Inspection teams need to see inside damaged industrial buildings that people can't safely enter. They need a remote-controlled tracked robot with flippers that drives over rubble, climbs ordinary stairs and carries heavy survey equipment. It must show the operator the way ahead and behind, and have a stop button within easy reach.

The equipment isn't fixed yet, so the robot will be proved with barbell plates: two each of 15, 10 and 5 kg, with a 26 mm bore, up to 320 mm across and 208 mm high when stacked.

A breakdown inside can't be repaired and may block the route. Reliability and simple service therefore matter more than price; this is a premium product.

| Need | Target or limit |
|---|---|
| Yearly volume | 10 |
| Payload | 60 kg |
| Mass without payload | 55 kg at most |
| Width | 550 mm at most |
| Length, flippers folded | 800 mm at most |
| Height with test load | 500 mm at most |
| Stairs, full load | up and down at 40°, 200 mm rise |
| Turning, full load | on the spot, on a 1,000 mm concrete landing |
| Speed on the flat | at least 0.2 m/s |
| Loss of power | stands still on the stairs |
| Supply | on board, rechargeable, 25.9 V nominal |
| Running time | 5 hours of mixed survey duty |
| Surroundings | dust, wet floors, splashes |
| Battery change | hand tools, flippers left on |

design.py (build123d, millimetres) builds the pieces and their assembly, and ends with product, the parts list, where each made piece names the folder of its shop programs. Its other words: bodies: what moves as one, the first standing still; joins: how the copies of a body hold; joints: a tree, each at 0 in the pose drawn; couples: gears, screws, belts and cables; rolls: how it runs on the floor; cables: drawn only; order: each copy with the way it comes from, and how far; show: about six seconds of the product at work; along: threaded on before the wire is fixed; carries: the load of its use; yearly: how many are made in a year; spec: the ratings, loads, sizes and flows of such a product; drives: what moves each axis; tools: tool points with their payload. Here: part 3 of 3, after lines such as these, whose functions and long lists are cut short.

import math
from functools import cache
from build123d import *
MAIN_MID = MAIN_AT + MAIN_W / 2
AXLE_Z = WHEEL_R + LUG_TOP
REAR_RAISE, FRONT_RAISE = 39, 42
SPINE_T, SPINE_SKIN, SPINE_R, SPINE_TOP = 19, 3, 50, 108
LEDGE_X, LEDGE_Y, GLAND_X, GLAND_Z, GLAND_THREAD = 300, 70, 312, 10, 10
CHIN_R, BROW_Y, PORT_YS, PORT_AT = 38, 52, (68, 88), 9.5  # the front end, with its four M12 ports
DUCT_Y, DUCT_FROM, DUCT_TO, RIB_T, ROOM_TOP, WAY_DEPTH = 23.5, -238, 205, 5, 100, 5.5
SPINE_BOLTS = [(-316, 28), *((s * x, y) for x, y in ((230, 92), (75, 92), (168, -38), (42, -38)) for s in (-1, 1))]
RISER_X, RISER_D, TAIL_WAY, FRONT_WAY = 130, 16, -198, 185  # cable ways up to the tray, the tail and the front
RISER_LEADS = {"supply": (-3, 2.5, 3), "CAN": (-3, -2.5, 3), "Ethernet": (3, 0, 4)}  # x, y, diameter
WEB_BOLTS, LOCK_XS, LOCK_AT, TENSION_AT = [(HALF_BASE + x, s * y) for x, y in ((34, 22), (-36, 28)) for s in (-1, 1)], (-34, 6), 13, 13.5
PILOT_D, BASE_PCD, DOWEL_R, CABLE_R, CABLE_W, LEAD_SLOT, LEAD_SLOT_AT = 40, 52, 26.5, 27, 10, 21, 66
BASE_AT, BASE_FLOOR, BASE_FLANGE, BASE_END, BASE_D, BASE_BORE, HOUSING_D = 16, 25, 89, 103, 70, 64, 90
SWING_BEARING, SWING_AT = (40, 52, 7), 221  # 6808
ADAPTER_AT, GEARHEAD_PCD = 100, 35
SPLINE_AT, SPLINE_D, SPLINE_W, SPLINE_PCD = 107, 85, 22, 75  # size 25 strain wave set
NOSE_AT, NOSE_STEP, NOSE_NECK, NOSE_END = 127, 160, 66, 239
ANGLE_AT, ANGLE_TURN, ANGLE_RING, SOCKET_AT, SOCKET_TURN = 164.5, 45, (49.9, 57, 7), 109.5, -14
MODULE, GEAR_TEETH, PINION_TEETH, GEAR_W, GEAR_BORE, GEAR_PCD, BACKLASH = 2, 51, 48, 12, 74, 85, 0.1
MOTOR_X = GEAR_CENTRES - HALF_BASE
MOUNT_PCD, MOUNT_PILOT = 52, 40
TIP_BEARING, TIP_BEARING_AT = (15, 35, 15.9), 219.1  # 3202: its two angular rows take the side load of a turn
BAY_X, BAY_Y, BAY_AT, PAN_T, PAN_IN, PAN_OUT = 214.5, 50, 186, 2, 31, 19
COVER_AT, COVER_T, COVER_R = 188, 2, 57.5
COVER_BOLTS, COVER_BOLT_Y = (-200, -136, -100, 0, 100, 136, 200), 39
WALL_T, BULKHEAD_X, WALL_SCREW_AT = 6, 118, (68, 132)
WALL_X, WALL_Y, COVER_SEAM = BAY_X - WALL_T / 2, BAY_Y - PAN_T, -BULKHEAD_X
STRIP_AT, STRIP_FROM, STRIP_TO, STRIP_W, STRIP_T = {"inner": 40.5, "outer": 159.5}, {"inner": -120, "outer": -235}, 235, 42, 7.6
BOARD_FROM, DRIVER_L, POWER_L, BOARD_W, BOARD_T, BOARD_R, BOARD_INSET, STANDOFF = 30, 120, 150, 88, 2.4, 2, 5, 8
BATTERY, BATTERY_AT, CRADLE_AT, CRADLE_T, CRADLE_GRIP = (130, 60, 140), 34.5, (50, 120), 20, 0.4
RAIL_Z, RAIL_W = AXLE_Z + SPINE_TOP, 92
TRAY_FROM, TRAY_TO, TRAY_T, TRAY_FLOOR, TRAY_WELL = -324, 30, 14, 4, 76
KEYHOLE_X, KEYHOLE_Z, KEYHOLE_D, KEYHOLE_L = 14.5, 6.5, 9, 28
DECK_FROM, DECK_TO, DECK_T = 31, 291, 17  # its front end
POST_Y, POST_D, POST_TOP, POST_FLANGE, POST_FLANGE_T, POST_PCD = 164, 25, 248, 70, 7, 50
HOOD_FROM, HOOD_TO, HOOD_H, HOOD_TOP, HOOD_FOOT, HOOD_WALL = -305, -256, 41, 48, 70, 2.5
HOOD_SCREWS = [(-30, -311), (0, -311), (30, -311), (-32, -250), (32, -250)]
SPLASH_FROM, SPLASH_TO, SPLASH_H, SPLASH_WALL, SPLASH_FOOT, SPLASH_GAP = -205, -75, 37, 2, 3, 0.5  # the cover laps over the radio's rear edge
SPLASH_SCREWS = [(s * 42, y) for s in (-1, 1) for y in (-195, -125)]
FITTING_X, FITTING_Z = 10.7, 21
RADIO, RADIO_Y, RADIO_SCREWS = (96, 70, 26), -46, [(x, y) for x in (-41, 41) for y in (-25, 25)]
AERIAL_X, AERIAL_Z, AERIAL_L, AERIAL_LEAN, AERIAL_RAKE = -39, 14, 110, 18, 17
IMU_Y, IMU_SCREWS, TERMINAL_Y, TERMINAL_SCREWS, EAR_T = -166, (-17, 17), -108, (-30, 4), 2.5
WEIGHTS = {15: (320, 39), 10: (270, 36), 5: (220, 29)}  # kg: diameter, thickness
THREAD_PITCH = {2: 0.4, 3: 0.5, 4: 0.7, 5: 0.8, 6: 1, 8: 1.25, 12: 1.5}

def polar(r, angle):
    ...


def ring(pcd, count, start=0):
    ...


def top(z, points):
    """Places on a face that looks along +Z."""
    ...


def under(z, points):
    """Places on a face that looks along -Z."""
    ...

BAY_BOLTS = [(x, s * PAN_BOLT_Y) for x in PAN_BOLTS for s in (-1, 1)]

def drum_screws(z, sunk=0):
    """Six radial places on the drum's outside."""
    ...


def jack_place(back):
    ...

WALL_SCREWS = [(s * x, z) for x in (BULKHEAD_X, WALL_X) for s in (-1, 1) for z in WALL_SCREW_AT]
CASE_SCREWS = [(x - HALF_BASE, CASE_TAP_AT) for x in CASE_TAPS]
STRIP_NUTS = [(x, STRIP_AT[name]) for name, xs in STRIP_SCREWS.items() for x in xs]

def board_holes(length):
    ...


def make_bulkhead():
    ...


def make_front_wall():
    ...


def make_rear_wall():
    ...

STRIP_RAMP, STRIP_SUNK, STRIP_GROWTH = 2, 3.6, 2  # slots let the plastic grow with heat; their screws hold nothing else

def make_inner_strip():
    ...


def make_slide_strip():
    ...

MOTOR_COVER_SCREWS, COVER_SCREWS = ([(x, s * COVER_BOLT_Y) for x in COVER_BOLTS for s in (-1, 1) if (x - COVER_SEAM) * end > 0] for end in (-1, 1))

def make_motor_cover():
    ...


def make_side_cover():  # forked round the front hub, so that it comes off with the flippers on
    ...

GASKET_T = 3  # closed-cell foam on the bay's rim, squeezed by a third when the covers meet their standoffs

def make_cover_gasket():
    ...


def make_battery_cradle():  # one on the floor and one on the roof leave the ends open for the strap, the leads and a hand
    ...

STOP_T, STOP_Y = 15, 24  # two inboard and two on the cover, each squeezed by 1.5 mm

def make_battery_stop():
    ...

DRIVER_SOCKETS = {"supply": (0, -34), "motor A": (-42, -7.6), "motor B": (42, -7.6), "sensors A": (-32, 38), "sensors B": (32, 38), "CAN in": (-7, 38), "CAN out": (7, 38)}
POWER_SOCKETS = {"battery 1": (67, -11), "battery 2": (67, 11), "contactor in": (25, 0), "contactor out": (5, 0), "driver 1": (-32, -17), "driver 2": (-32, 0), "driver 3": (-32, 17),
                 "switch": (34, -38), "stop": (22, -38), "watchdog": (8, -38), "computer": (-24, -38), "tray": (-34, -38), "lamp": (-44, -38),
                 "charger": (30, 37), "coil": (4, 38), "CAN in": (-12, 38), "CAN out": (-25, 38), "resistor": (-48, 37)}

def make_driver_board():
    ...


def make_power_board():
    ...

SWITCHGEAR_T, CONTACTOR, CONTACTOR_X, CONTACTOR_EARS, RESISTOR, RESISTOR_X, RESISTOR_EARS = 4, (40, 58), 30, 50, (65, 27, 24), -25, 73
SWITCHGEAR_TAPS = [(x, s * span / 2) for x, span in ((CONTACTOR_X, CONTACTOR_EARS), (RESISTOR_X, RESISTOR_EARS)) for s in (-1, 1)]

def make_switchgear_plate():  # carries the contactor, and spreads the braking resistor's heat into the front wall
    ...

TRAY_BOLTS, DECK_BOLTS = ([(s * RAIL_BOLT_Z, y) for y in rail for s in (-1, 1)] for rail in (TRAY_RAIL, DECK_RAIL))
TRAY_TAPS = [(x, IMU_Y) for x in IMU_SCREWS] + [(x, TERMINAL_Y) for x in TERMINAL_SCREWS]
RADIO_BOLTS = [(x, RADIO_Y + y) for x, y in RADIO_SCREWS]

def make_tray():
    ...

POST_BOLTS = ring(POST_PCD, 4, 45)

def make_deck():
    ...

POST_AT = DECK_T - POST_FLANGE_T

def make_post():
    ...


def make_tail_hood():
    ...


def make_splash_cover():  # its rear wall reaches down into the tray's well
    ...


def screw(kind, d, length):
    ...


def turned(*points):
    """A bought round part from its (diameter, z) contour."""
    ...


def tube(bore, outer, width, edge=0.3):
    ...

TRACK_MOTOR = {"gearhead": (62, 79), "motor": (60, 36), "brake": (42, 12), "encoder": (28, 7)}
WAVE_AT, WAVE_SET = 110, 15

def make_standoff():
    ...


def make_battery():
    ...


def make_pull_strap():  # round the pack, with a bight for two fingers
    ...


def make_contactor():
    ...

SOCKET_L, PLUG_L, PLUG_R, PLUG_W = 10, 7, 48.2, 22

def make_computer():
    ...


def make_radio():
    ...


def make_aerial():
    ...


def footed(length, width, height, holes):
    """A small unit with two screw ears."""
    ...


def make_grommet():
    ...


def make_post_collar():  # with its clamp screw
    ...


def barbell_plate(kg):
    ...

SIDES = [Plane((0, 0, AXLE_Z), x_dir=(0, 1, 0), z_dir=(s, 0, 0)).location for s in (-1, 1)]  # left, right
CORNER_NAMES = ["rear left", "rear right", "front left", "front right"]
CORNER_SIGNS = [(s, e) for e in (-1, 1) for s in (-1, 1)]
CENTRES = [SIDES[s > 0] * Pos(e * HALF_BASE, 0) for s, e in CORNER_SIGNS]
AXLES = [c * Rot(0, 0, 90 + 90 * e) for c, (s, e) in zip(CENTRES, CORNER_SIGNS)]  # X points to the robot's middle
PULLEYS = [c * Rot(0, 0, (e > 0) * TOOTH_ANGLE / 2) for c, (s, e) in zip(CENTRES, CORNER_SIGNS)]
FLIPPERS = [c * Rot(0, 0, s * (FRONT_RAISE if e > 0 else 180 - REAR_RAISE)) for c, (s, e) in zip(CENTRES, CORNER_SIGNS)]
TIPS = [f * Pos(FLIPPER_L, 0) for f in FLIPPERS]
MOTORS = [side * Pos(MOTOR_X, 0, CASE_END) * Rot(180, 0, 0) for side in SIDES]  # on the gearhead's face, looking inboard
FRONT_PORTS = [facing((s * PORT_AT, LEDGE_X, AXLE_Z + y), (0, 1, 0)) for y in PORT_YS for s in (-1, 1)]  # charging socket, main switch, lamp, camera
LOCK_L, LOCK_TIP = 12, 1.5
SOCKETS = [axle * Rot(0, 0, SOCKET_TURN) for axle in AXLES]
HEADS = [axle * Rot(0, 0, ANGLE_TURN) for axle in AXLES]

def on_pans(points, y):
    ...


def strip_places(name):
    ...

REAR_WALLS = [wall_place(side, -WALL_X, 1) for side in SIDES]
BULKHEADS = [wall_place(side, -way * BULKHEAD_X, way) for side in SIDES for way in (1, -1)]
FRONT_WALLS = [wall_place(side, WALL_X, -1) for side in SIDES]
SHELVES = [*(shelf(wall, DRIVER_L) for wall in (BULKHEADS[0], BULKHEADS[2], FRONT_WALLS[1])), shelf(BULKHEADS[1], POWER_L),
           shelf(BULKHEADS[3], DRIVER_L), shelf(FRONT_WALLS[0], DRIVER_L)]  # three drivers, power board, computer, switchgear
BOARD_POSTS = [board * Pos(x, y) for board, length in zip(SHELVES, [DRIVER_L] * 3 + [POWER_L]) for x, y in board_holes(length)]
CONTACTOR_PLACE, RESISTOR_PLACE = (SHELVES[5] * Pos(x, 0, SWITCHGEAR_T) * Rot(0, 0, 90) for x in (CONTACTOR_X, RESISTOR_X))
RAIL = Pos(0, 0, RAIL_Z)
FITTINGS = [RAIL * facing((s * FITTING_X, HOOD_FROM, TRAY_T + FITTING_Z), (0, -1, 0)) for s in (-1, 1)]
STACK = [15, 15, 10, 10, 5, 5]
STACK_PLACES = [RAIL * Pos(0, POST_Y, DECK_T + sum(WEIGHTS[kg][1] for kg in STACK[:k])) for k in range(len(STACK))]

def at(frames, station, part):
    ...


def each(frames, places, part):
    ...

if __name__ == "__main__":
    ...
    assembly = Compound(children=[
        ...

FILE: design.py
        *each(SIDES, top(SPINE_T + PAN_T, BAY_BOLTS), screw("cap", 5, 12)),  # Bay screw
        *at(on_pans(CASE_SCREWS, BAY_Y), 0, screw("button", 4, 8)),  # Ledge screw
        *at(REAR_WALLS, 0, make_rear_wall()),  # Rear wall
        *at(BULKHEADS, 0, make_bulkhead()),  # Bulkhead
        *at(FRONT_WALLS, 0, make_front_wall()),  # Front wall
        *at(on_pans(WALL_SCREWS, BAY_Y), 0, screw("cap", 3, 8)),  # Wall screw
        *at(strip_places("inner"), 0, make_inner_strip()),  # Inner strip
        *at(strip_places("outer"), 0, make_slide_strip()),  # Slide strip
        *at(on_pans(STRIP_NUTS, BAY_Y + STRIP_T - STRIP_SUNK), 0, screw("cap", 3, 8)),  # Strip screw
        *each(SIDES, [Pos(0, 0, z) * Rot(0, 0, turn) for turn in (0, 180) for z in CRADLE_AT], make_battery_cradle()),  # Battery cradle
        *each(SIDES, [Pos(0, way * STOP_Y, z) for z in (SPINE_T + PAN_T, COVER_AT - STOP_T) for way in (1, -1)], make_battery_stop()),  # Battery stop
        *at(SIDES, BATTERY_AT, make_battery()),  # Battery
        *at(SIDES, BATTERY_AT, make_pull_strap()),  # Pull strap
        *at(BOARD_POSTS, 0, make_standoff()),  # Standoff
        *at(SHELVES[:3], STANDOFF, make_driver_board()),  # Driver board
        *at(SHELVES[3:4], STANDOFF, make_power_board()),  # Power board
        *at(BOARD_POSTS, STANDOFF + BOARD_T, screw("cap", 3, 6)),  # Board screw
        *at(SHELVES[4:5], 0, make_computer()),  # Computer
        *each(SHELVES[4:5], top(2, board_holes(DRIVER_L)), screw("cap", 3, 8)),  # Computer screw
        *at(SHELVES[5:], 0, make_switchgear_plate()),  # Switchgear plate
        *each(SHELVES[5:], top(SWITCHGEAR_T, board_holes(DRIVER_L)), screw("cap", 3, 8)),  # Switchgear plate screw
        CONTACTOR_PLACE * make_contactor(),  # Contactor-1
        RESISTOR_PLACE * footed(*RESISTOR, RESISTOR_EARS),  # Braking resistor-1
        *each(SHELVES[5:], top(SWITCHGEAR_T + EAR_T, SWITCHGEAR_TAPS), screw("cap", 3, 6)),  # Switchgear screw
        *at(SIDES, COVER_AT, make_motor_cover()),  # Motor cover
        *each(SIDES, top(COVER_AT + COVER_T, MOTOR_COVER_SCREWS), screw("button", 4, 6)),  # Motor cover screw
        *at(SIDES, COVER_AT - GASKET_T, make_cover_gasket()),  # Cover gasket
        *at(SIDES, COVER_AT, make_side_cover()),  # Side cover
        *each(SIDES, top(COVER_AT + COVER_T, COVER_SCREWS), screw("button", 4, 6)),  # Cover screw

        RAIL * make_tray(),  # Tray-1
        *each([RAIL], top(TRAY_FLOOR, TRAY_BOLTS), screw("button", 5, 12)),  # Tray screw
        RAIL * Pos(0, -RISER_X) * make_grommet(),  # Grommet-1
        RAIL * Pos(0, 0, TRAY_T) * make_tail_hood(),  # Tail hood-1
        *each([RAIL], top(TRAY_T + 3, HOOD_SCREWS), screw("cap", 3, 8)),  # Hood screw
        RAIL * Pos(0, 0, TRAY_T) * make_splash_cover(),  # Splash cover-1
        *each([RAIL], top(TRAY_T + SPLASH_FOOT, SPLASH_SCREWS), screw("cap", 3, 8)),  # Splash screw
        FITTINGS[0] * turned((0, -28), (13, -28), (13, -14), (16, -14), (16, 0), (18, 0), (18, 3, 0.5), (15, 3), (15, 6, 1.5), (0, 6)),  # Stop button-1
        FITTINGS[1] * turned((0, -32), (14, -32), (14, -14), (16, -14), (16, 0), (19, 0), (19, 4, 0.5), (13, 4), (10, 2), (6, 2), (3, 3), (0, 3.2)),  # Rear camera-1
        *at(FITTINGS, -HOOD_WALL - 3, tube(16, 20, 3)),  # Ring nut
        RAIL * Pos(0, RADIO_Y, TRAY_T) * make_radio(),  # Radio-1
        *each([RAIL], under(3, RADIO_BOLTS), screw("cap", 3, 16)),  # Radio screw
        RAIL * Pos(AERIAL_X, RADIO_Y - RADIO[1] / 2, TRAY_T + AERIAL_Z) * Rot(90, 0, 0) * Rot(0, 0, AERIAL_LEAN) * make_aerial(),  # Aerial-1
        RAIL * Pos(0, IMU_Y, TRAY_FLOOR) * footed(24, 24, 10, IMU_SCREWS[1] - IMU_SCREWS[0]),  # Inertial unit-1
        RAIL * Pos(sum(TERMINAL_SCREWS) / 2, TERMINAL_Y, TRAY_FLOOR) * footed(26, 14, 13, TERMINAL_SCREWS[1] - TERMINAL_SCREWS[0]),  # Terminal block-1
        *each([RAIL], top(TRAY_FLOOR + EAR_T, TRAY_TAPS), screw("cap", 3, 6)),  # Unit screw
        RAIL * make_deck(),  # Deck-1
        *each([RAIL], top(DECK_T - 7, DECK_BOLTS), screw("cap", 5, 20)),  # Deck screw
        RAIL * Pos(0, POST_Y, POST_AT) * make_post(),  # Post-1
        *each([RAIL * Pos(0, POST_Y)], top(DECK_T, POST_BOLTS), screw("sunk", 8, 16)),  # Post screw
        *at(STACK_PLACES[:2], 0, barbell_plate(15)),  # Large weight
        *at(STACK_PLACES[2:4], 0, barbell_plate(10)),  # Middle weight
        *at(STACK_PLACES[4:], 0, barbell_plate(5)),  # Small weight
        RAIL * Pos(0, POST_Y, DECK_T + sum(WEIGHTS[kg][1] for kg in STACK)) * make_post_collar(),  # Post collar-1
    ])


def of(name, k=0, count=1):
    """The copies of a piece in its k-th set."""
    return [f"{name}-{k * count + i + 1}" for i in range(count)]


def one(name, k=0):
    return f"{name}-{k + 1}"


def by_end(name, k):
    return one(f"{'Rear' if k < 2 else 'Front'} {name}", k % 2)


def way(place, z=1):
    """The direction of a place's Z axis."""
    return [round(v * z, 5) for v in Plane(place).z_dir]


def spot(place, *point):
    return [round(v, 3) for v in (place * Pos(*point)).position]


def put(copies, direction, travel=40):
    return {"put": [copies] if isinstance(copies, str) else copies, "from": direction, "travel": travel}


def first(copies):
    return {"put": [copies] if isinstance(copies, str) else copies}


def group(name, steps, direction, travel):
    return [{"group": name, "steps": steps}, put("@" + name, direction, travel)]


def made(name, material, finish, **more):
    return {name: {"folder": name.lower().replace(" ", "_"), "material": material, "finish": finish, **more}}


def bought(name, what, finish=None, grams=None, material=None, **more):
    return {name: {"bought": what, **{k: v for k, v in dict(finish=finish, grams=grams, material=material).items() if v}, **more}}


def thread(male, d, a, b, pitch=None):
    return {"male": male, "d": d, "pitch": pitch or THREAD_PITCH[d], "from": list(a), "to": list(b)}


def face_threads(points, d, depth):
    return [thread(False, d, (x, y, 0), (x, y, depth)) for x, y in points]


ALU, HARD_ALU, SHEET_ALU, POM, RUBBER = "aluminium 6061-T6", "aluminium 7075-T6", "aluminium 5052-H32", "acetal (POM)", "rubber NR"
STEEL, GEAR_STEEL = "alloy steel 42CrMo4", "case-hardening steel 16MnCr5"
RED, BLACK, TYRE, WHITE = "#a31d38 anodised aluminium", "#1c1c1e anodised aluminium", "#2a2a2c rubber", "#f2f2f0 plastic"
FLIPPER_UNIT = "flipper drive: brushless motor 24 V 70 W 0.128 N m with Hall sensors and thermistor, planetary gearbox 6:1, spring brake 24 V 0.4 N m, encoder"
TRACK_UNIT = "track drive: brushless motor 24 V 250 W 0.6 N m with Hall sensors and thermistor, planetary gearbox 91:1 50 N m with short keyed shaft, spring brake 24 V 1 N m, encoder"
WAVE_UNIT = "strain wave reducer set, size 25, 160:1, 87 N m, with Oldham coupling in its wave generator"
ANGLE_UNIT = "absolute magnetic ring encoder, 50 mm bore, 5 V, radial read head with keyed socket"
SCREWS = {"Spine screw": "ISO4762 M5x20", "Web screw": "ISO10642 M5x14", "Tension screw": "ISO4762 M5x25", "Base screw": "ISO4762 M6x16", "Adapter screw": "ISO10642 M4x16", "Wave set screw": "ISO4026 M4x6",
          "Flexspline screw": "ISO4762 M6x16", "Head screw": "ISO4762 M3x14", "Nose screw": "ISO4762 M4x65", "Drum screw": "ISO10642 M4x8", "Gear screw": "ISO10642 M4x20", "Case screw": "ISO4762 M5x30",
          "Root pulley screw": "ISO4762 M4x20", "Root screw": "ISO10642 M5x14", "Block screw": "ISO10642 M5x14", "Arm screw": "ISO4762 M5x20", "Jack screw": "ISO4026 M4x20", "Jack nut": "ISO4035 M4",
          "Guide screw": "ISO10642 M5x14", "Outer tip screw": "ISO7380 M6x14", "Inner tip screw": "ISO7380 M6x16", "Bay screw": "ISO4762 M5x12", "Ledge screw": "ISO7380 M4x8", "Wall screw": "ISO4762 M3x8",
          "Strip screw": "ISO4762 M3x8", "Strip nut": "CLINCH M3", "Gearhead screw": "ISO10642 M5x16", "Pinion screw": "ISO7380 M5x10", "Board screw": "ISO4762 M3x6", "Computer screw": "ISO4762 M3x8",
          "Switchgear plate screw": "ISO4762 M3x8", "Switchgear screw": "ISO4762 M3x6", "Motor cover screw": "ISO7380 M4x6", "Cover screw": "ISO7380 M4x6", "Tray screw": "ISO7380 M5x12",
          "Hood screw": "ISO4762 M3x8", "Splash screw": "ISO4762 M3x8", "Radio screw": "ISO4762 M3x16", "Unit screw": "ISO4762 M3x6", "Deck screw": "ISO4762 M5x20", "Post screw": "ISO10642 M8x16",
          "Spine dowel": "ISO2338 5x20", "Base dowel": "ISO2338 5x16", "Case dowel": "ISO2338 5x16", "Cover standoff": "STANDOFF M4x4"}
BRIGHT = ("Tension screw", "Drum screw", "Root screw", "Block screw", "Arm screw", "Outer tip screw", "Ledge screw", "Wall screw", "Strip screw", "Strip nut", "Motor cover screw", "Cover screw",
          "Cover standoff", "Tray screw")
BEARINGS = {"Inboard bearing": ("ball bearing 6815-2RS C3 75x95x10", 150), "Hub bearing": ("ball bearing 6812-2RS C3 60x78x10", 104), "Cup bearing": ("ball bearing 6810-2RS C3 50x65x7", 52),
            "Swing bearing": ("ball bearing 6808-2RS 40x52x7", 33), "Tip bearing": ("double-row angular contact ball bearing 3202-2RS 15x35x15.9", 66)}
PORT_THREAD = [thread(True, 12, (0, 0, 0), (0, 0, -9))]

pieces = {name: entry for piece in [
    made("Left spine half", ALU, BLACK), made("Right spine half", ALU, BLACK), made("Axle slide", HARD_ALU, BLACK), made("Tension bridge", HARD_ALU, BLACK),
    made("Axle base", ALU, BLACK), made("Motor adapter", ALU, "aluminium"), made("Axle nose", HARD_ALU, BLACK), made("Clutch hub", STEEL, "blackened steel"), made("Swing shaft", STEEL, "blackened steel"),
    made("Inner wheel", ALU, BLACK), made("Idler wheel", ALU, BLACK), made("Drum", ALU, BLACK), made("Outer wheel", ALU, RED),
    made("Gear case", ALU, BLACK), made("Ring gear", GEAR_STEEL, "blackened steel"), made("Pinion", GEAR_STEEL, "blackened steel"),
    made("Main belt", RUBBER, TYRE), made("Rear belt", RUBBER, TYRE), made("Front belt", RUBBER, TYRE),
    made("Root flange", ALU, RED), made("Root pulley", ALU, RED), made("Rear plate", HARD_ALU, RED), made("Front plate", HARD_ALU, RED), made("Flipper block", ALU, RED), made("Flipper arm", ALU, RED),
    made("Belt guide", "HDPE", "#8b929a plastic"), made("Guide pin", HARD_ALU, "aluminium"), made("Tip axle", "stainless steel 303", "stainless steel"), made("Tip spacer", POM, WHITE),
    made("Rear tip wheel", POM, WHITE), made("Front tip wheel", POM, "#b4475a plastic"),
    made("Bay pan", SHEET_ALU, BLACK), made("Mirrored pan", SHEET_ALU, BLACK), made("Rear wall", ALU, BLACK), made("Bulkhead", ALU, "aluminium"), made("Front wall", ALU, BLACK),
    made("Inner strip", "HDPE", "black plastic"), made("Slide strip", "HDPE", "black plastic"), made("Motor cover", SHEET_ALU, BLACK), made("Side cover", SHEET_ALU, BLACK),
    made("Cover gasket", "foam", "black foam"), made("Battery cradle", "foam", "dark grey foam"), made("Battery stop", "foam", "dark grey foam"),
    made("Driver board", "FR4", "green plastic"), made("Power board", "FR4", "green plastic"), made("Switchgear plate", ALU, "aluminium"),
    made("Tray", ALU, "aluminium"), made("Tail hood", "PA12", WHITE), made("Splash cover", "PA12", WHITE), made("Deck", ALU, "aluminium"), made("Post", HARD_ALU, "aluminium"),
    *[bought(name, what, "stainless steel" if name in BRIGHT else "blackened steel") for name, what in SCREWS.items()],
    *[bought(f"{name} {part}", what, "steel", round(grams * share), "bearing steel 100Cr6") for name, (what, grams) in BEARINGS.items() for part, share in (("inner", 0.3), ("outer", 0.7))],
    bought("Shaft ring", "spiral retaining ring without lugs for a 40 mm shaft, DIN 471 groove", "blackened steel", material="spring steel", flexible=True),
    bought("Tip circlip", "circlip DIN 472 35x1.5", "blackened steel", material="spring steel", flexible=True),
    bought("Lock screw", "set screw with cone point ISO 4027 M6x12", "stainless steel", material="stainless steel 304", threads=[thread(True, 6, (0, 0, 0), (0, 0, 3 - LOCK_TIP / 2 - LOCK_L))]),
    bought("Root dowel", "hardened dowel pin ISO 8734 A 6x14", "blackened steel", material="bearing steel 100Cr6"),  # two bear a flipper's torque until its clutch slips
    bought("Hub screw", "shoulder screw ISO 7379 8x12, M6", "blackened steel", material=STEEL, threads=[thread(True, 6, (0, 0, -12), (0, 0, -23))]),
    bought("Flipper gearhead", FLIPPER_UNIT, "steel", 225, threads=face_threads(ring(GEARHEAD_PCD, 4, 45), 4, -11)),
    bought("Flipper motor", FLIPPER_UNIT, "blackened steel", 141), bought("Flipper brake", FLIPPER_UNIT, "zinc steel", 50), bought("Flipper motor encoder", FLIPPER_UNIT, "black plastic", 10),
    bought("Flipper gearhead shaft", FLIPPER_UNIT, "steel", 35),
    bought("Track gearhead", TRACK_UNIT, "steel", 1250, threads=face_threads(ring(MOUNT_PCD, 4, 45), 5, -11)),
    bought("Track motor", TRACK_UNIT, "blackened steel", 360), bought("Track brake", TRACK_UNIT, "zinc steel", 110), bought("Track encoder", TRACK_UNIT, "black plastic", 15),
    bought("Track gearhead shaft", TRACK_UNIT, "steel", 60, threads=[thread(False, 5, (0, 0, 22), (0, 0, 10))]),
    bought("Wave generator", WAVE_UNIT, "steel", 140, threads=[thread(False, 4, (-13, 0, WAVE_SET), (-6, 0, WAVE_SET))]),
    bought("Flexspline", WAVE_UNIT, "steel", 60), bought("Circular spline", WAVE_UNIT, "steel", 220),
    bought("Tolerance ring", "tolerance ring 40x42x22, slips at 180 N m", "stainless steel", 10, "stainless spring steel 301"),
    bought("Angle encoder ring", ANGLE_UNIT, "blackened steel", 22), bought("Angle encoder head", ANGLE_UNIT, "black plastic", 4),
    bought("Angle plug", "keyed latching plug, 3 ways, 1 A", "white plastic", 1),
    bought("Axle socket", "keyed latching socket, 3 ways of 8 A and 10 of 2 A, with stick-on mount", "black plastic", 4),
    bought("Axle plug", "keyed latching plug, 3 ways of 8 A and 10 of 2 A", "grey plastic", 3),
    bought("Shaft seal", "radial lip seal 40x55x7 NBR", "black rubber", 11, "rubber NBR"), bought("Case seal", "radial lip seal 95x110x9 NBR", "black rubber", 30, "rubber NBR"),
    bought("Pull strap", "endless polyester webbing loop 25 x 1", "#e0a020 fabric", 12, "fabric"),
    bought("Contactor", "sealed DC contactor 100 A, coil 24 V 6 W, with auxiliary contact", "black plastic", 190),
    bought("Braking resistor", "aluminium-housed resistor 6.8 ohm 100 W", "#c9a24a anodised aluminium", 115),
    bought("Grommet", "rubber grommet with three ways for a 16 mm hole", "black rubber", material="rubber NBR"),
    bought("Pinion washer", "washer 5.3x20x1.5", "zinc steel", material="mild steel S235"),
    bought("Post collar", "one-piece clamping shaft collar 25x45x15 with clamp screw", "blackened steel", material="mild steel S235"),
    bought("Standoff", "hexagon standoff M3x8, male and female", "brass", material="brass C360", threads=[thread(True, 3, (0, 0, 0), (0, 0, -5)), thread(False, 3, (0, 0, STANDOFF), (0, 0, 2))]),
    bought("Battery", "lithium-ion battery pack 7S4P 25.9 V 11.6 Ah, 30 A, with 40 A fuse, protection circuit that reads its own thermistor, and XT60 socket", "blue plastic", 1500),
    bought("Computer", "fanless embedded computer 12 V 8 W with CAN, Ethernet, watchdog contact, switch input and two video inputs", "aluminium", 280),
    bought("Tail gland", "cable gland M12x1.5", "black plastic", 5, "PA6", threads=[thread(True, 12, (0, 0, GLAND_THREAD), (0, 0, 0))]),
    bought("Charge socket", "sealed charging socket M12, 30 V 12 A", "black plastic", 15, threads=PORT_THREAD),
    bought("Main switch", "sealed latching switch M12, 36 V 2 A", "black plastic", 12, threads=PORT_THREAD),
    bought("Front lamp", "sealed LED lamp M12, 12 V 2 W", "aluminium", 12, threads=PORT_THREAD), bought("Front camera", "sealed wide-angle barrel camera M12, 12 V 1 W", "black plastic", 18, threads=PORT_THREAD),
    bought("Stop button", "latching stop button 16 mm, lit, 24 V 3 A", "#ff9a3c plastic", 14, threads=[thread(True, 16, (0, 0, 0), (0, 0, -14), 1)]),
    bought("Rear camera", "barrel camera M16, 12 V 1 W", "black plastic", 22, threads=[thread(True, 16, (0, 0, 0), (0, 0, -14), 1)]),
    bought("Ring nut", "ring nut M16x1", "brass", 3, threads=[thread(False, 16, (0, 0, 0), (0, 0, 3), 1)]),
    bought("Radio", "wireless LAN bridge 12 V 4 W", "#9a9ca0 paint", 180, threads=[*face_threads(RADIO_SCREWS, 3, 8), thread(True, 6.35, *[(AERIAL_X, -RADIO[1] / 2 - d, AERIAL_Z) for d in (0, 7)], 0.706)]),
    bought("Aerial", "2.4 GHz swivel antenna, SMA", WHITE, 12, threads=[thread(False, 6.35, (0, 0, 0), (0, 0, 7.5), 0.706)]),
    bought("Inertial unit", "inertial sensor unit, three gyroscopes and accelerometers, 12 V, CAN with 120 ohm terminator", "#33343a plastic", 16),
    bought("Terminal block", "terminal block, 6 ways, 10 A", "#45474d plastic", 10),
    *[bought(name, f"rubber-coated barbell plate {kg} kg", "#2c2e33 rubber", 1000 * kg, "cast iron", prop=True) for name, kg in (("Large weight", 15), ("Middle weight", 10), ("Small weight", 5))],
] for name, entry in piece.items()}

bodies, joints, couples, joins, drives = {"frame": ["Left spine half-1"]}, [], [], [], []
ACROSS, SKY, FLOOR = [1, 0, 0], [0, 0, 1], [0, 0, -1]
TRACKS = ["left track", "right track", "left idler", "right idler"]


def hinge(name, copies, on, place, **more):
    bodies[name] = copies
    joints.append({"name": name, "type": "hinge", "on": on, "moves": name, "at": place, "axis": ACROSS, **more})


def inboard_wheel(k):
    return one("Inner wheel" if k < 2 else "Idler wheel", k % 2)


def pan(p):
    return one(("Bay pan", "Mirrored pan")[p % 2], p // 2)


for k, corner in enumerate(CORNER_NAMES):
    flipper, gear = f"{corner} flipper", of("Ring gear", k) + of("Gear screw", k, 6) if k < 2 else []
    hinge(TRACKS[k], [*(one(n, k) for n in ("Outer wheel", "Drum", "Inboard bearing outer", "Hub bearing outer", "Root flange", "Root pulley")), inboard_wheel(k), *gear,
                      *of("Drum screw", k, 12), *of("Root pulley screw", k, 6)], "frame", spot(CENTRES[k], 0, 0, MAIN_MID))
    hinge(flipper, [by_end("plate", k), by_end("belt", k), *(one(n, k) for n in ("Flexspline", "Clutch hub", "Tolerance ring", "Hub screw", "Swing shaft", "Angle encoder ring", "Cup bearing inner", "Swing bearing inner",
                                                                                 "Shaft ring", "Flipper block", "Flipper arm", "Jack screw", "Jack nut", "Tip axle", "Tip spacer", "Outer tip screw", "Inner tip screw")),
                    *(c for n, count in (("Flexspline screw", 8), ("Root dowel", 2), ("Root screw", 4), ("Block screw", 2), ("Arm screw", 2), ("Belt guide", 2), ("Guide pin", 4), ("Guide screw", 4),
                                         ("Tip bearing inner", 1)) for c in of(n, k, count))], "frame", spot(CENTRES[k], 0, 0, SWING_AT))
    hinge(f"{corner} tip", [by_end("tip wheel", k), one("Tip circlip", k), one("Tip bearing outer", k)], flipper, spot(TIPS[k], 0, 0, TIP_BEARING_AT + TIP_BEARING[2] / 2))
    hinge(f"{corner} rotor", [one(n, k) for n in ("Flipper gearhead shaft", "Wave generator", "Wave set screw")], "frame", spot(CENTRES[k], 0, 0, ADAPTER_AT))
    couples += [{"follows": f"{corner} rotor", "drive": flipper, "ratio": -160, "between": [one("Wave generator", k), one("Flexspline", k)], "unit": True},
                {"follows": f"{corner} tip", "drive": TRACKS[k], "between": [by_end("tip wheel", k), one("Root pulley", k)], "belt": by_end("belt", k)}]
    # Motor 0.128 N m, gearhead 6:1 at 90%, strain wave set 160:1 at 70%; the driver limits the peak, and the tolerance ring slips in a fall
    drives.append({"joint": flipper, "by": [one("Flipper gearhead", k), one("Flipper gearhead shaft", k)], "rated": 77, "peak": 150, "speed": 30, "brake": True})
    joins += [[one(a, k), one(b, k), how] for a, b, how in [
        ("Hub bearing outer", "Outer wheel", "press"), ("Cup bearing inner", "Swing shaft", "press"), ("Swing bearing inner", "Swing shaft", "press"),
        ("Tolerance ring", "Clutch hub", "press"), ("Tolerance ring", "Swing shaft", "press"), ("Angle encoder ring", "Swing shaft", "glue"), ("Shaft seal", "Axle nose", "press"),
        ("Axle socket", "Circular spline", "glue"), ("Axle plug", "Axle socket", "press"), ("Angle plug", "Angle encoder head", "press")]]
    joins += [[one("Inboard bearing outer", k), inboard_wheel(k), "press"], [one("Tip bearing outer", k), by_end("tip wheel", k), "press"]]
    joins += [[c, host, "press"] for n, host in (("Base dowel", one("Axle base", k)), ("Root dowel", one("Swing shaft", k))) for c in of(n, k, 2)]
for k, side in enumerate(("left", "right")):
    hinge(f"{side} pinion", [one(n, k) for n in ("Pinion", "Track gearhead shaft", "Pinion washer", "Pinion screw")], "frame", spot(MOTORS[k], 0, 0, 0))
    couples += [{"follows": f"{side} pinion", "drive": TRACKS[k], "ratio": -GEAR_TEETH / PINION_TEETH, "between": [one("Pinion", k), one("Ring gear", k)]},
                {"follows": TRACKS[k + 2], "drive": TRACKS[k], "between": [one("Outer wheel", k + 2), one("Outer wheel", k)], "belt": one("Main belt", k)}]
    # Motor 0.6 N m at 12 A, gearhead 91:1 at 75%, spur pair 51:48 at 97%; the peak is at the driver's 18 A
    drives.append({"joint": TRACKS[k], "by": [one("Track gearhead", k), one("Track gearhead shaft", k)], "rated": 42, "peak": 63, "speed": 245, "brake": True})
    joins += [[c, one("Gear case", k), "press"] for c in (one("Case seal", k), *of("Case dowel", k, 2))]
    joins += [[one("Pull strap", k), one("Battery", k), "glue"]]
    joins += [[c, one("Side cover", k), "glue"] for c in of("Battery stop", 2 * k + 1, 2)]
for p in range(4):
    joins += [[c, pan(p), "press"] for c in (*of("Cover standoff", p, len(COVER_BOLTS)), *of("Strip nut", p, len(STRIP_NUTS)))]
    joins += [[c, pan(p), "glue"] for c in (*of("Battery cradle", p, 2), one("Battery stop", p + p // 2 * 2), one("Cover gasket", p // 2))]
joins += [["Grommet-1", "Tray-1", "press"], ["Post collar-1", "Post-1", "press"], *([c, "Left spine half-1", "press"] for c in of("Spine dowel", 0, 2))]
WEIGHT_COPIES = [c for n in ("Large weight", "Middle weight", "Small weight") for c in of(n, 0, 2)]
joins += [[upper, lower, "rests"] for upper, lower in zip(WEIGHT_COPIES, ["Post-1", *WEIGHT_COPIES])]


def wall_steps(wall, shelf, direction):
    """A cross wall with the board, computer or switchgear that it carries."""
    face = way(SHELVES[shelf])
    fitted = {4: ["Computer-1", of("Computer screw", 0, 4)], 5: ["Switchgear plate-1", of("Switchgear plate screw", 0, 4), ["Contactor-1", "Braking resistor-1"], of("Switchgear screw", 0, 4)]}.get(
        shelf, [of("Standoff", shelf, 4), one("Driver board", shelf) if shelf < 3 else "Power board-1", of("Board screw", shelf, 4)])
    return group(f"{wall} fitted", [first(wall), *(put(copies, face) for copies in fitted)], direction, 110)


def bay_steps(k):
    out, back = way(SIDES[k]), way(SIDES[k], -1)
    floor, roof = (2 * k + (k == 1), 2 * k + (k == 0))
    fitted = lambda p, inside, outside: [first(pan(p)), put(of("Cover standoff", p, len(COVER_BOLTS)), back, 10), put(of("Strip nut", p, len(STRIP_NUTS)), inside, 10),
                                         put([one("Inner strip", p), one("Slide strip", p)], outside), put(of("Strip screw", p, len(STRIP_NUTS)), outside),
                                         put([*of("Battery cradle", p, 2), one("Battery stop", p + 2 * k)], inside)]
    bay = [*fitted(floor, SKY, FLOOR), put(one("Rear wall", k), SKY, 110), *wall_steps(one("Bulkhead", 2 * k), k, SKY), *wall_steps(one("Bulkhead", 2 * k + 1), 3 + k, SKY),
           *wall_steps(one("Front wall", k), 2 if k else 5, SKY), put(of("Wall screw", floor, len(WALL_SCREWS)), FLOOR),
           *group(f"bay roof {k + 1}", fitted(roof, FLOOR, SKY), SKY, 60), put(of("Wall screw", roof, len(WALL_SCREWS)), SKY)]
    return [*group(f"bay {k + 1}", bay, out, 200), put(of("Bay screw", k, len(BAY_BOLTS)), out, 190), put(of("Ledge screw", floor, 2), FLOOR), put(of("Ledge screw", roof, 2), SKY),
            put(one("Cover gasket", k), out), put(one("Main belt", k), out, 230), put(one("Motor cover", k), out, 60), put(of("Motor cover screw", k, len(MOTOR_COVER_SCREWS)), out)]


def rings(name, k):
    return [one(f"{name} inner", k), one(f"{name} outer", k)]


def base_steps(k):
    """The axle's base slides through the inboard wheel's bearing; at the rear that wheel comes with the gear case."""
    out, back = way(AXLES[k]), way(AXLES[k], -1)
    wheel, base = [first(inboard_wheel(k)), put(rings("Inboard bearing", k), out)], [first(one("Axle base", k)), put(of("Base dowel", k, 2), back)]
    if k > 1:
        return [*group(f"axle base {k + 1}", [*base, *group(f"inboard wheel {k + 1}", wheel, back, 80)], out, 30), put(of("Base screw", k, 6), out, 110)]
    drive = [first(one("Gear case", k)), put(of("Case dowel", k, 2), back), put(one("Case seal", k), out),
             put([one(f"Track {n}", k) for n in ("gearhead", "motor", "brake", "encoder", "gearhead shaft")], out), put(of("Gearhead screw", k, 4), back),
             put(one("Pinion", k), back), put(one("Pinion washer", k), back), put(one("Pinion screw", k), back),
             *group(f"inboard wheel {k + 1}", wheel, out, 30), put(one("Ring gear", k), back), put(of("Gear screw", k, 6), back)]
    return [*group(f"track drive {k + 1}", drive, out, 30), put(of("Case screw", k, 4), out, 60), *group(f"axle base {k + 1}", base, out, 100), put(of("Base screw", k, 6), out, 110)]


def axle_steps(k):
    out, back = way(AXLES[k]), way(AXLES[k], -1)
    radial = lambda frame: way(frame * Rot(0, 90, 0))
    motor = [first(one("Motor adapter", k)), put([one(f"Flipper {n}", k) for n in ("gearhead", "motor", "brake", "motor encoder", "gearhead shaft")], back), put(of("Adapter screw", k, 4), out),
             put(one("Wave generator", k), out), put(one("Wave set screw", k), [0, CORNER_SIGNS[k][1], 0])]
    shaft = [first(one("Swing shaft", k)), put(of("Root dowel", k, 2), out), put(rings("Cup bearing", k), out, 110), put(one("Angle encoder ring", k), out, 100),
             put(one("Tolerance ring", k), back), put(one("Clutch hub", k), back), put(one("Hub screw", k), back, 50), put(one("Flexspline", k), back), put(of("Flexspline screw", k, 8), back, 60)]
    nose = [first(one("Axle nose", k)), *group(f"swing shaft {k + 1}", shaft, back, 130), put(rings("Swing bearing", k), out), put(one("Shaft ring", k), out), put(one("Shaft seal", k), out),
            put(one("Angle encoder head", k), radial(HEADS[k]), 20), put(one("Head screw", k), out)]
    drum_screws_in = [put(c, way(PULLEYS[k] * place), 15) for c, place in zip(of("Drum screw", k, 12), drum_screws(0) * 2)]
    return [*base_steps(k), *group(f"flipper motor {k + 1}", motor, out, 110), put(one("Circular spline", k), out), put(one("Axle socket", k), radial(SOCKETS[k]), 15), put(one("Axle plug", k), out, 15),
            *group(f"axle nose {k + 1}", nose, out, 40), put(of("Nose screw", k, 8), out, 90), put(one("Angle plug", k), radial(HEADS[k]), 10), put(one("Drum", k), out, 180),
            *group(f"outer wheel {k + 1}", [first(one("Outer wheel", k)), put(rings("Hub bearing", k), back, 50)], out, 110), *drum_screws_in]


def cover_steps(k):
    """Battery and side cover go in after the flippers, and come out with everything else in place."""
    out = way(SIDES[k])
    return [*group(f"battery {k + 1}", [first(one("Battery", k)), put(one("Pull strap", k), SKY, 60)], out, 220),
            {"group": f"cover {k + 1}", "steps": [first(one("Side cover", k)), put(of("Battery stop", 2 * k + 1, 2), way(SIDES[k], -1))]},
            {"put": [f"@cover {k + 1}"], "path": [[18 * out[0], 0, 0], [0, -85, 0], [0, 0, 140]]}, put(of("Cover screw", k, len(COVER_SCREWS)), out, 10)]


def flipper_steps(k):
    out, back, jack = way(FLIPPERS[k]), way(FLIPPERS[k], -1), way(FLIPPERS[k] * jack_place(0))
    wheel = [first(by_end("tip wheel", k)), put(rings("Tip bearing", k), back), put(one("Tip circlip", k), back)]
    arm = [first(by_end("plate", k)), put(one("Flipper block", k), back), put(of("Block screw", k, 2), out), put(one("Tip axle", k), back), put(one("Outer tip screw", k), out),
           *group(f"tip wheel {k + 1}", wheel, back, 60), put(one("Tip spacer", k), back), put(of("Belt guide", k, 2), back), put(of("Guide pin", k, 4), back), put(of("Guide screw", k, 4), out),
           {"put": [by_end("belt", k)], "in_place": "wound"},  # endless: it is looped slack over the tip wheel, and the jack screw tightens it on the robot
           put(one("Flipper arm", k), back), put(of("Arm screw", k, 2), back), put(one("Inner tip screw", k), back)]
    return [put(one("Root flange", k), out, 50), put(one("Root pulley", k), out, 50), put(of("Root pulley screw", k, 6), out), *group(f"flipper {k + 1}", arm, out, 70), put(of("Root screw", k, 4), out),
            put(one("Jack screw", k), jack, 25), put(one("Jack nut", k), jack, 15)]


hood = [first("Tail hood-1"), put("Stop button-1", [0, -1, 0]), put("Rear camera-1", [0, -1, 0]), {"put": of("Ring nut", 0, 2), "path": [[0, 31, 0], [0, 0, -50]]}]
tray = [first("Tray-1"), put(["Grommet-1", "Inertial unit-1", "Terminal block-1", "Radio-1"], SKY), put(of("Unit screw", 0, 4), SKY), put(of("Radio screw", 0, 4), FLOOR)]
FORWARD = [0, 1, 0]
# Screws go in with medium threadlocker, which also seals their threads. The seams of spine, gear cases and bays get a bead of sealant, which is not drawn
# The loom, made up on the bench with all its plugs, is laid into the left spine half before the right one closes it.
# The belts go on with the front slides run back; the tension screws then draw them forward, and the lock screws wedge them.
order = [first("Left spine half-1"), put(of("Spine dowel", 0, 2), ACROSS), put("Right spine half-1", ACROSS), put([*of("Spine screw", 0, len(SPINE_BOLTS)), *of("Web screw", 0, len(WEB_BOLTS))], ACROSS),
         put(of("Tail gland", 0, 2), SKY), put(["Charge socket-1", "Main switch-1", "Front lamp-1", "Front camera-1"], FORWARD), put(of("Axle slide", 0, 2), FORWARD, 120),
         *(step for k in range(4) for step in axle_steps(k)), *(step for k in range(2) for step in bay_steps(k)),
         put("Tension bridge-1", FORWARD), put(of("Tension screw", 0, 2), FORWARD), put(of("Lock screw", 0, 4), FLOOR, 15),
         *(step for k in range(4) for step in flipper_steps(k)), *(step for k in range(2) for step in cover_steps(k)),
         *group("tray", tray, SKY, 40), put(of("Tray screw", 0, 6), SKY), {"put": ["Splash cover-1"], "path": [[0, 0, 5], [0, -12, 0], [0, 0, 60]]}, put(of("Splash screw", 0, 4), SKY), put("Aerial-1", [0, -1, 0], 20), *group("hood", hood, SKY, 40), put(of("Hood screw", 0, 5), SKY, 60),
         put("Deck-1", SKY), put(of("Deck screw", 0, 6), SKY), put("Post-1", SKY), put(of("Post screw", 0, 4), SKY), *[put(c, SKY, 260) for c in WEIGHT_COPIES], put("Post collar-1", SKY)]


def lead(d, colour, *corners):
    """A cable along straight runs, bent at three diameters or more."""
    points = [Vector(p) for p in corners]
    runs = [(b - a).normalized() for a, b in zip(points, points[1:])]
    through = [(points[0], runs[0])]
    for point, before, after in zip(points[1:], runs, runs[1:]):
        reach = 3.05 * d * math.tan(math.radians(before.get_angle(after)) / 2)
        through += [(point - before * reach, before), (point + after * reach, after)]
    through.append((points[-1], runs[-1]))
    kept = [stop for stop, following in zip(through, through[1:]) if (stop[0] - following[0]).length > 1] + through[-1:]
    return {"d": d, "finish": f"{colour} plastic", "through": [["frame", [round(v, 2) for v in p], [round(v, 4) for v in run]] for p, run in kept]}


def inside(x, y, height):
    """A point of the body, by its height above the axles."""
    return x, y, AXLE_Z + height


def on_tray(x, y, z):
    return x, y, RAIL_Z + z


def seat(shelf, name, lift, along=0, across=0):
    u, v = (POWER_SOCKETS if shelf == 3 else DRIVER_SOCKETS)[name]
    return spot(SHELVES[shelf], u + along, -v - across, STANDOFF + BOARD_T + lift)


def plug(shelf, name, lift, x, height, along=0, across=0):
    """From a socket, lift above its board, and through the spine's window into a lane of the duct."""
    turn = seat(shelf, name, lift, along, across)
    level = [inside(math.copysign(SPINE_T + 9, turn[0]), turn[1], height)] * (abs(turn[2] - AXLE_Z - height) > 0.1)
    return [seat(shelf, name, 3, along, across), turn, *level, inside(x, turn[1], height)]


def port(y, x, height):
    """From the computer's inboard end into a lane of the duct."""
    return [inside(COMPUTER_END, y, height), inside(x, y, height)]


def flipper_leads(k):
    """The loom from a driver to the axle's socket and angle encoder, and the motor's own three leads to their plug."""
    s, (shelf, channel) = CORNER_SIGNS[k][0], [(0, "A"), (1, "A"), (2, "A"), (2, "B")][k]
    axle = lambda *points: [spot(AXLES[k], *p) for p in points]
    ramp = lambda y, r=CABLE_R: [(r, y, LEAD_SLOT_AT + 2), (47.6, y, BASE_END - 6)]

    def loom(d, colour, name, lift, along, notch_y, slot_y, *end):
        inner = axle((CABLE_R, notch_y, WAY_DEPTH / 2), (CABLE_R, notch_y, 38), (CABLE_R + 1, slot_y, 54), *ramp(slot_y, CABLE_R + 1), *end)
        return lead(d, colour, *plug(shelf, f"{name} {channel}", lift, s * WAY_DEPTH / 2, inner[0][2] - AXLE_Z, along), *inner)

    def pigtail(d, colour, y, back, bow, *start):
        return lead(d, colour, *axle(*start, *ramp(y, 24.5), (47.6, y, bow), (46.6, back, bow), (46.6, back, SOCKET_AT + SOCKET_L + PLUG_L)))
    to_head = (47.6, 9, SPLINE_AT + 1), (*polar(47.5, 28), 124), (*polar(46.6, ANGLE_TURN), 140), (*polar(46.6, ANGLE_TURN), NOSE_STEP + 1)
    return [loom(4, "black", "motor", 24, 0, -2.6, -8, (47.6, -8, SOCKET_AT)), loom(3, "grey", "sensors", 13, -3, 1, -4.2, (47.6, -4.2, SOCKET_AT)), loom(2, "grey", "sensors", 17, 6, 3.6, 9, *to_head),
            pigtail(3, "black", 6.3, -15, 139, (20.6, 6.3, 50), (24.5, 6.3, 58)), pigtail(2, "grey", 3.6, -12.4, 136, (11.9, 3.6, 10), (23.5, 3.6, 10)),
            pigtail(2, "red", 1.4, -11, 133.5, (13.9, 1.4, 22), (22.8, 1.4, 22))]


def track_leads(k):
    """From the driver's outboard sockets, past the board's end and through the bulkhead."""
    s = 2 * k - 1

    def run(name, lift, along, window, height, can, station):
        y = MOTOR_X + math.sqrt((TRACK_MOTOR[can][0] / 2) ** 2 - height ** 2)
        turn = seat(k, name, lift, along)
        return [seat(k, name, 3, along), turn, inside(s * window, turn[1], height), inside(s * window, -BULKHEAD_X - 10, height), inside(s * station, y + 6, height), inside(s * station, y, height)]
    return [*(lead(3, colour, *run("motor B", 20 + 3.5 * i, 7.5 * (1 - i), 160, height, "motor", 156)) for i, (colour, height) in enumerate((("black", -4), ("white", 0), ("blue", 4)))),
            lead(2, "grey", *run("sensors B", 12, -5, 173, 6, "encoder", 177.5)), lead(2, "red", *run("sensors B", 15, 9, 168, 10, "brake", 168))]


POLES = (("red", 1), ("black", -1))


def battery_leads(k):
    """From the power board's outboard end to the pack's socket, just behind the side cover."""
    s, leads = 2 * k - 1, []
    for colour, pole in POLES:
        station, height = BATTERY_AT + BATTERY[2] - 24, 18 + 3 * pole
        start, turn, level, _ = plug(3, f"battery {k + 1}", 22, 0, 9 + 3 * pole, across=3.6 * pole)
        across = [level, inside(-level[0], turn[1], 9 + 3 * pole), inside(s * 100, turn[1], height)] * k
        leads.append(lead(4.5, colour, start, turn, *across, inside(s * (station - 6 * pole * (1 - k)), turn[1], height), inside(s * (station - 6 * pole * (1 - k)), BATTERY[0] / 2, height)))
    return leads


def supply_leads(k, x, height):
    return [lead(3.6, colour, *plug(3, f"driver {k + 1}", 18, x, height + 2 * pole, across=3.6 * pole), *plug(k, "supply", 20 + 2 * pole, x, height + 2 * pole, 3.6 * pole)[::-1]) for colour, pole in POLES]


def switchgear(place, point, x, height):
    """From the duct to a terminal in the left front compartment."""
    end = spot(place, *point)
    return [inside(x, end[1] - 14, height), inside(-40, end[1] - 14, height), (end[0], end[1] - 14, end[2]), end]


def riser(name, height, rise):
    """Out of the duct, up the spine and through the grommet in the tray's floor."""
    x, y, _ = RISER_LEADS[name]
    return [inside(x, 22 - RISER_X, height), inside(x, 22 - RISER_X, 54), inside(x, y - RISER_X, 78), on_tray(x, y - RISER_X, rise)]


def to_front(port, x, height, shift, length):
    """Out of the duct to the back of a fitting in the front face."""
    end = spot(FRONT_PORTS[port], 0, 0, -length)
    level = PORT_YS[0] + 10 * (port > 1) + shift / 2
    return [inside(x, FRONT_WAY + shift, height), inside(x, FRONT_WAY + shift, level), inside(end[0], 245, level), (end[0], 268, end[2] + shift / 2), (*end[:2], end[2] + shift / 2)]


def tail_lead(s, length):
    """Out of the duct, through a tail gland and a keyhole of the tray to the back of a fitting in the hood."""
    return [inside(s * 3, TAIL_WAY, 14), inside(s * 3, TAIL_WAY, 47), inside(s * 3, -250, 47), inside(s * GLAND_Z, -GLAND_X, 47), inside(s * GLAND_Z, -GLAND_X, LEDGE_Y + 23),
            on_tray(s * (KEYHOLE_X + 1), -GLAND_X, KEYHOLE_Z + 0.5), on_tray(s * KEYHOLE_X, HOOD_TO - 5, KEYHOLE_Z + 0.5), on_tray(s * FITTING_X, HOOD_TO - 5, TRAY_T + FITTING_Z),
            on_tray(s * FITTING_X, HOOD_FROM + length, TRAY_T + FITTING_Z)]


TERMINALS, PORT_Y, PORT_Z, COMPUTER_END = TRAY_FLOOR + 13, RADIO_Y - RADIO[1] / 2, TRAY_T + AERIAL_Z, BOARD_FROM + DRIVER_L / 2 - 50

# Rails
#   25.9 V, 39 A at the drives' rated torque and 63 A for seconds at peak: each battery (4 mm2) -> its 30 A fuse -> its ideal diode -> 100 A contactor (10 mm2)
#     -> fuses of 25, 25 and 15 A -> three driver boards (2.5 mm2). Neither pack can feed the other, so one may be changed at a time.
#     Braking energy goes to the 100 W resistor, which a chopper on the power board switches in at 32 V.
#   29.9 V, 6 A: charging socket (1.5 mm2) -> 7.5 A fuse -> a blocking diode to each battery; its contacts are dead without a charger.
#   25.9 V, 2 A: 2 A fuse -> main switch -> 12 V converter, and -> stop button -> computer's watchdog contact -> precharge resistor and contactor coil.
#     The contactor closes once the drivers' capacitors are charged, and its auxiliary contact tells the computer if it fails to open.
#     The same line runs to each driver as the CAN lead's fourth wire: without it the gate supply is off and all six brakes close, whatever the contactor does.
#   12 V, 2 A: power board -> computer (which feeds both cameras), -> front lamp, and -> terminal block in the tray -> radio and inertial unit.
#   12 V, 5 V and 3.3 V on each driver board: gates, Hall sensors and encoders, logic. Each brake has a 0.75 A fuse there.
# Drivers, on CAN from the computer by way of the power board (each channel 12 A, 18 A at peak). The bus has 120 ohm on the power board and in the inertial unit.
#   1: rear left flipper (A) and left track (B). 2: rear right flipper (A) and right track (B). 3: front left (A) and front right (B) flipper.
#   A track motor has three cores of 1.5 mm2 to its motor socket; its Hall sensors, thermistor and encoder (grey) and its brake (red) go to the channel's sensor socket.
#   A flipper motor (3 x 0.5 mm2, 6.3 A at peak), its sensors and its brake plug into the axle's socket, and the loom plugs into the angle encoder; both plugs lie under the drum.
# All motors stand still in the body, so no cable crosses a joint. Leads are drawn without their ties, service loops and the plugs on the boards
cables = [
    *(c for k in range(4) for c in flipper_leads(k)), *(c for k in range(2) for c in track_leads(k)), *battery_leads(0), *battery_leads(1),
    *supply_leads(0, -11, -11), *supply_leads(1, -3, -3), *supply_leads(2, 9, 11),
    *[lead(6.5, "red", seat(3, name, -BOARD_T - 10), spot(CONTACTOR_PLACE, 0, y, CONTACTOR[1])) for name, y in (("contactor in", -10), ("contactor out", 10))],
    lead(3, "black", *plug(3, "coil", 13, -11, 0), inside(-11, 170, 0), spot(CONTACTOR_PLACE, 0, CONTACTOR[0] / 2, WALL_X - WALL_T / 2 - SWITCHGEAR_T - 170)),
    *[lead(2.5, "white", *plug(3, "resistor", 13 + 1.5 * pole, -6, 8 + 1.5 * pole, 2.5 * pole), *switchgear(RESISTOR_PLACE, (28 * pole, 0, RESISTOR[2]), -6, 8 + 1.5 * pole)) for _, pole in POLES],
    *[lead(3, colour, *plug(3, "charger", 17 + 1.6 * pole, -10, 14 + 1.6 * pole, 2.5 * pole), *to_front(0, -10, 14 + 1.6 * pole, -3.2 * pole, 9)) for colour, pole in POLES],
    lead(3, "black", *plug(3, "switch", 14, 9, -8), *to_front(1, 9, -8, 0, 9)),
    lead(3, "red", *plug(3, "lamp", 13, -7, -14), *to_front(2, -7, -14, 0, 16)),
    lead(3, "black", *port(106, 13, -12), *to_front(3, 13, -12, 0, 16)),
    lead(4, "black", *plug(3, "stop", 24, -3, 14), *tail_lead(-1, 28)),
    lead(4, "black", *port(94, 3, 14), *tail_lead(1, 32)),
    lead(3, "yellow", *plug(3, "watchdog", 13, COMPUTER_END, -10)),
    lead(3, "red", *plug(3, "computer", 13, COMPUTER_END, -6)),
    lead(3, "blue", *plug(3, "CAN in", 14, COMPUTER_END, 6)),
    lead(3, "blue", *plug(3, "CAN out", 13, -13, 4), *plug(2, "CAN in", 13, -13, 4)[::-1]),
    lead(3, "blue", *plug(2, "CAN out", 17, 4, -14), *plug(1, "CAN in", 20, 4, -14)[::-1]),
    lead(3, "blue", *plug(1, "CAN out", 16, 0, -7)[:-1], *plug(0, "CAN in", 16, 0, -7)[-2::-1]),
    lead(3, "blue", *plug(0, "CAN out", 20, -3, 10), *riser("CAN", 10, 15), on_tray(-3, IMU_Y + 12, 12)),
    lead(3, "red", *plug(3, "tray", 16, -3, 7), *riser("supply", 7, 15), on_tray(-3, TERMINAL_Y - 7, 15)),
    lead(4, "white", *port(100, 3, 8), *riser("Ethernet", 8, 18), on_tray(16, -RISER_X - 8, 44), on_tray(30, -112, 44), on_tray(30, -102, PORT_Z - 1), on_tray(30, PORT_Y - 3, PORT_Z - 1)),
    *[lead(1.6, colour, on_tray(x, TERMINAL_Y, TERMINALS), on_tray(x, TERMINAL_Y, 40), on_tray(to, -97, 40), on_tray(to, -97, PORT_Z), on_tray(to, PORT_Y - 6, PORT_Z))
      for colour, x, to in (("red", -11, -5), ("black", -15, -7))],
    *[lead(1.6, colour, on_tray(x, TERMINAL_Y, TERMINALS), on_tray(x, TERMINAL_Y, high), on_tray(bow, -150, high + 4), on_tray(to, -200, high - 6), on_tray(to, -200, 9), on_tray(to, IMU_Y - 12, 9))
      for colour, x, bow, high, to in (("blue", -24, -26, 26, -9), ("red", -21, -24, 32, -4), ("orange", -18, -8, 36, 1), ("white", -7, 12, 32, 5), ("blue", -3, 28, 28, 9))],
]


def flippers(rear, front):
    return {f"{corner} flipper": (REAR_RAISE - rear if k < 2 else front - FRONT_RAISE) for k, corner in enumerate(CORNER_NAMES)}


product = {
    "name": "Six-track survey crawler", "yearly": 10, "pieces": pieces, "bodies": bodies, "joins": joins, "joints": joints, "couples": couples, "drives": drives, "cables": cables, "order": order,
    "rolls": {"along": [0, 1, 0], "wheels": [[name, one("Outer wheel", k)] for k, name in enumerate(TRACKS)]},
    "tools": [{"on": "Deck-1", "at": [0, POST_Y, RAIL_Z + DECK_T], "payload_kg": 60}],
    "carries": [{"on": ["Deck-1"], "newtons": 600}],
    "show": [{"move": {**flippers(4, 0), "roll": 150}, "seconds": 1.2}, {"move": {**flippers(90, 45), "roll": 500}, "seconds": 1.8}, {"move": flippers(176, 180), "seconds": 1.5},
             {"move": {**flippers(REAR_RAISE, FRONT_RAISE), "roll": 0}, "seconds": 2}],
    "spec": {"size": [500, None, None], "grams": 44000, "volts": 25.9, "run_hours": 5},
}
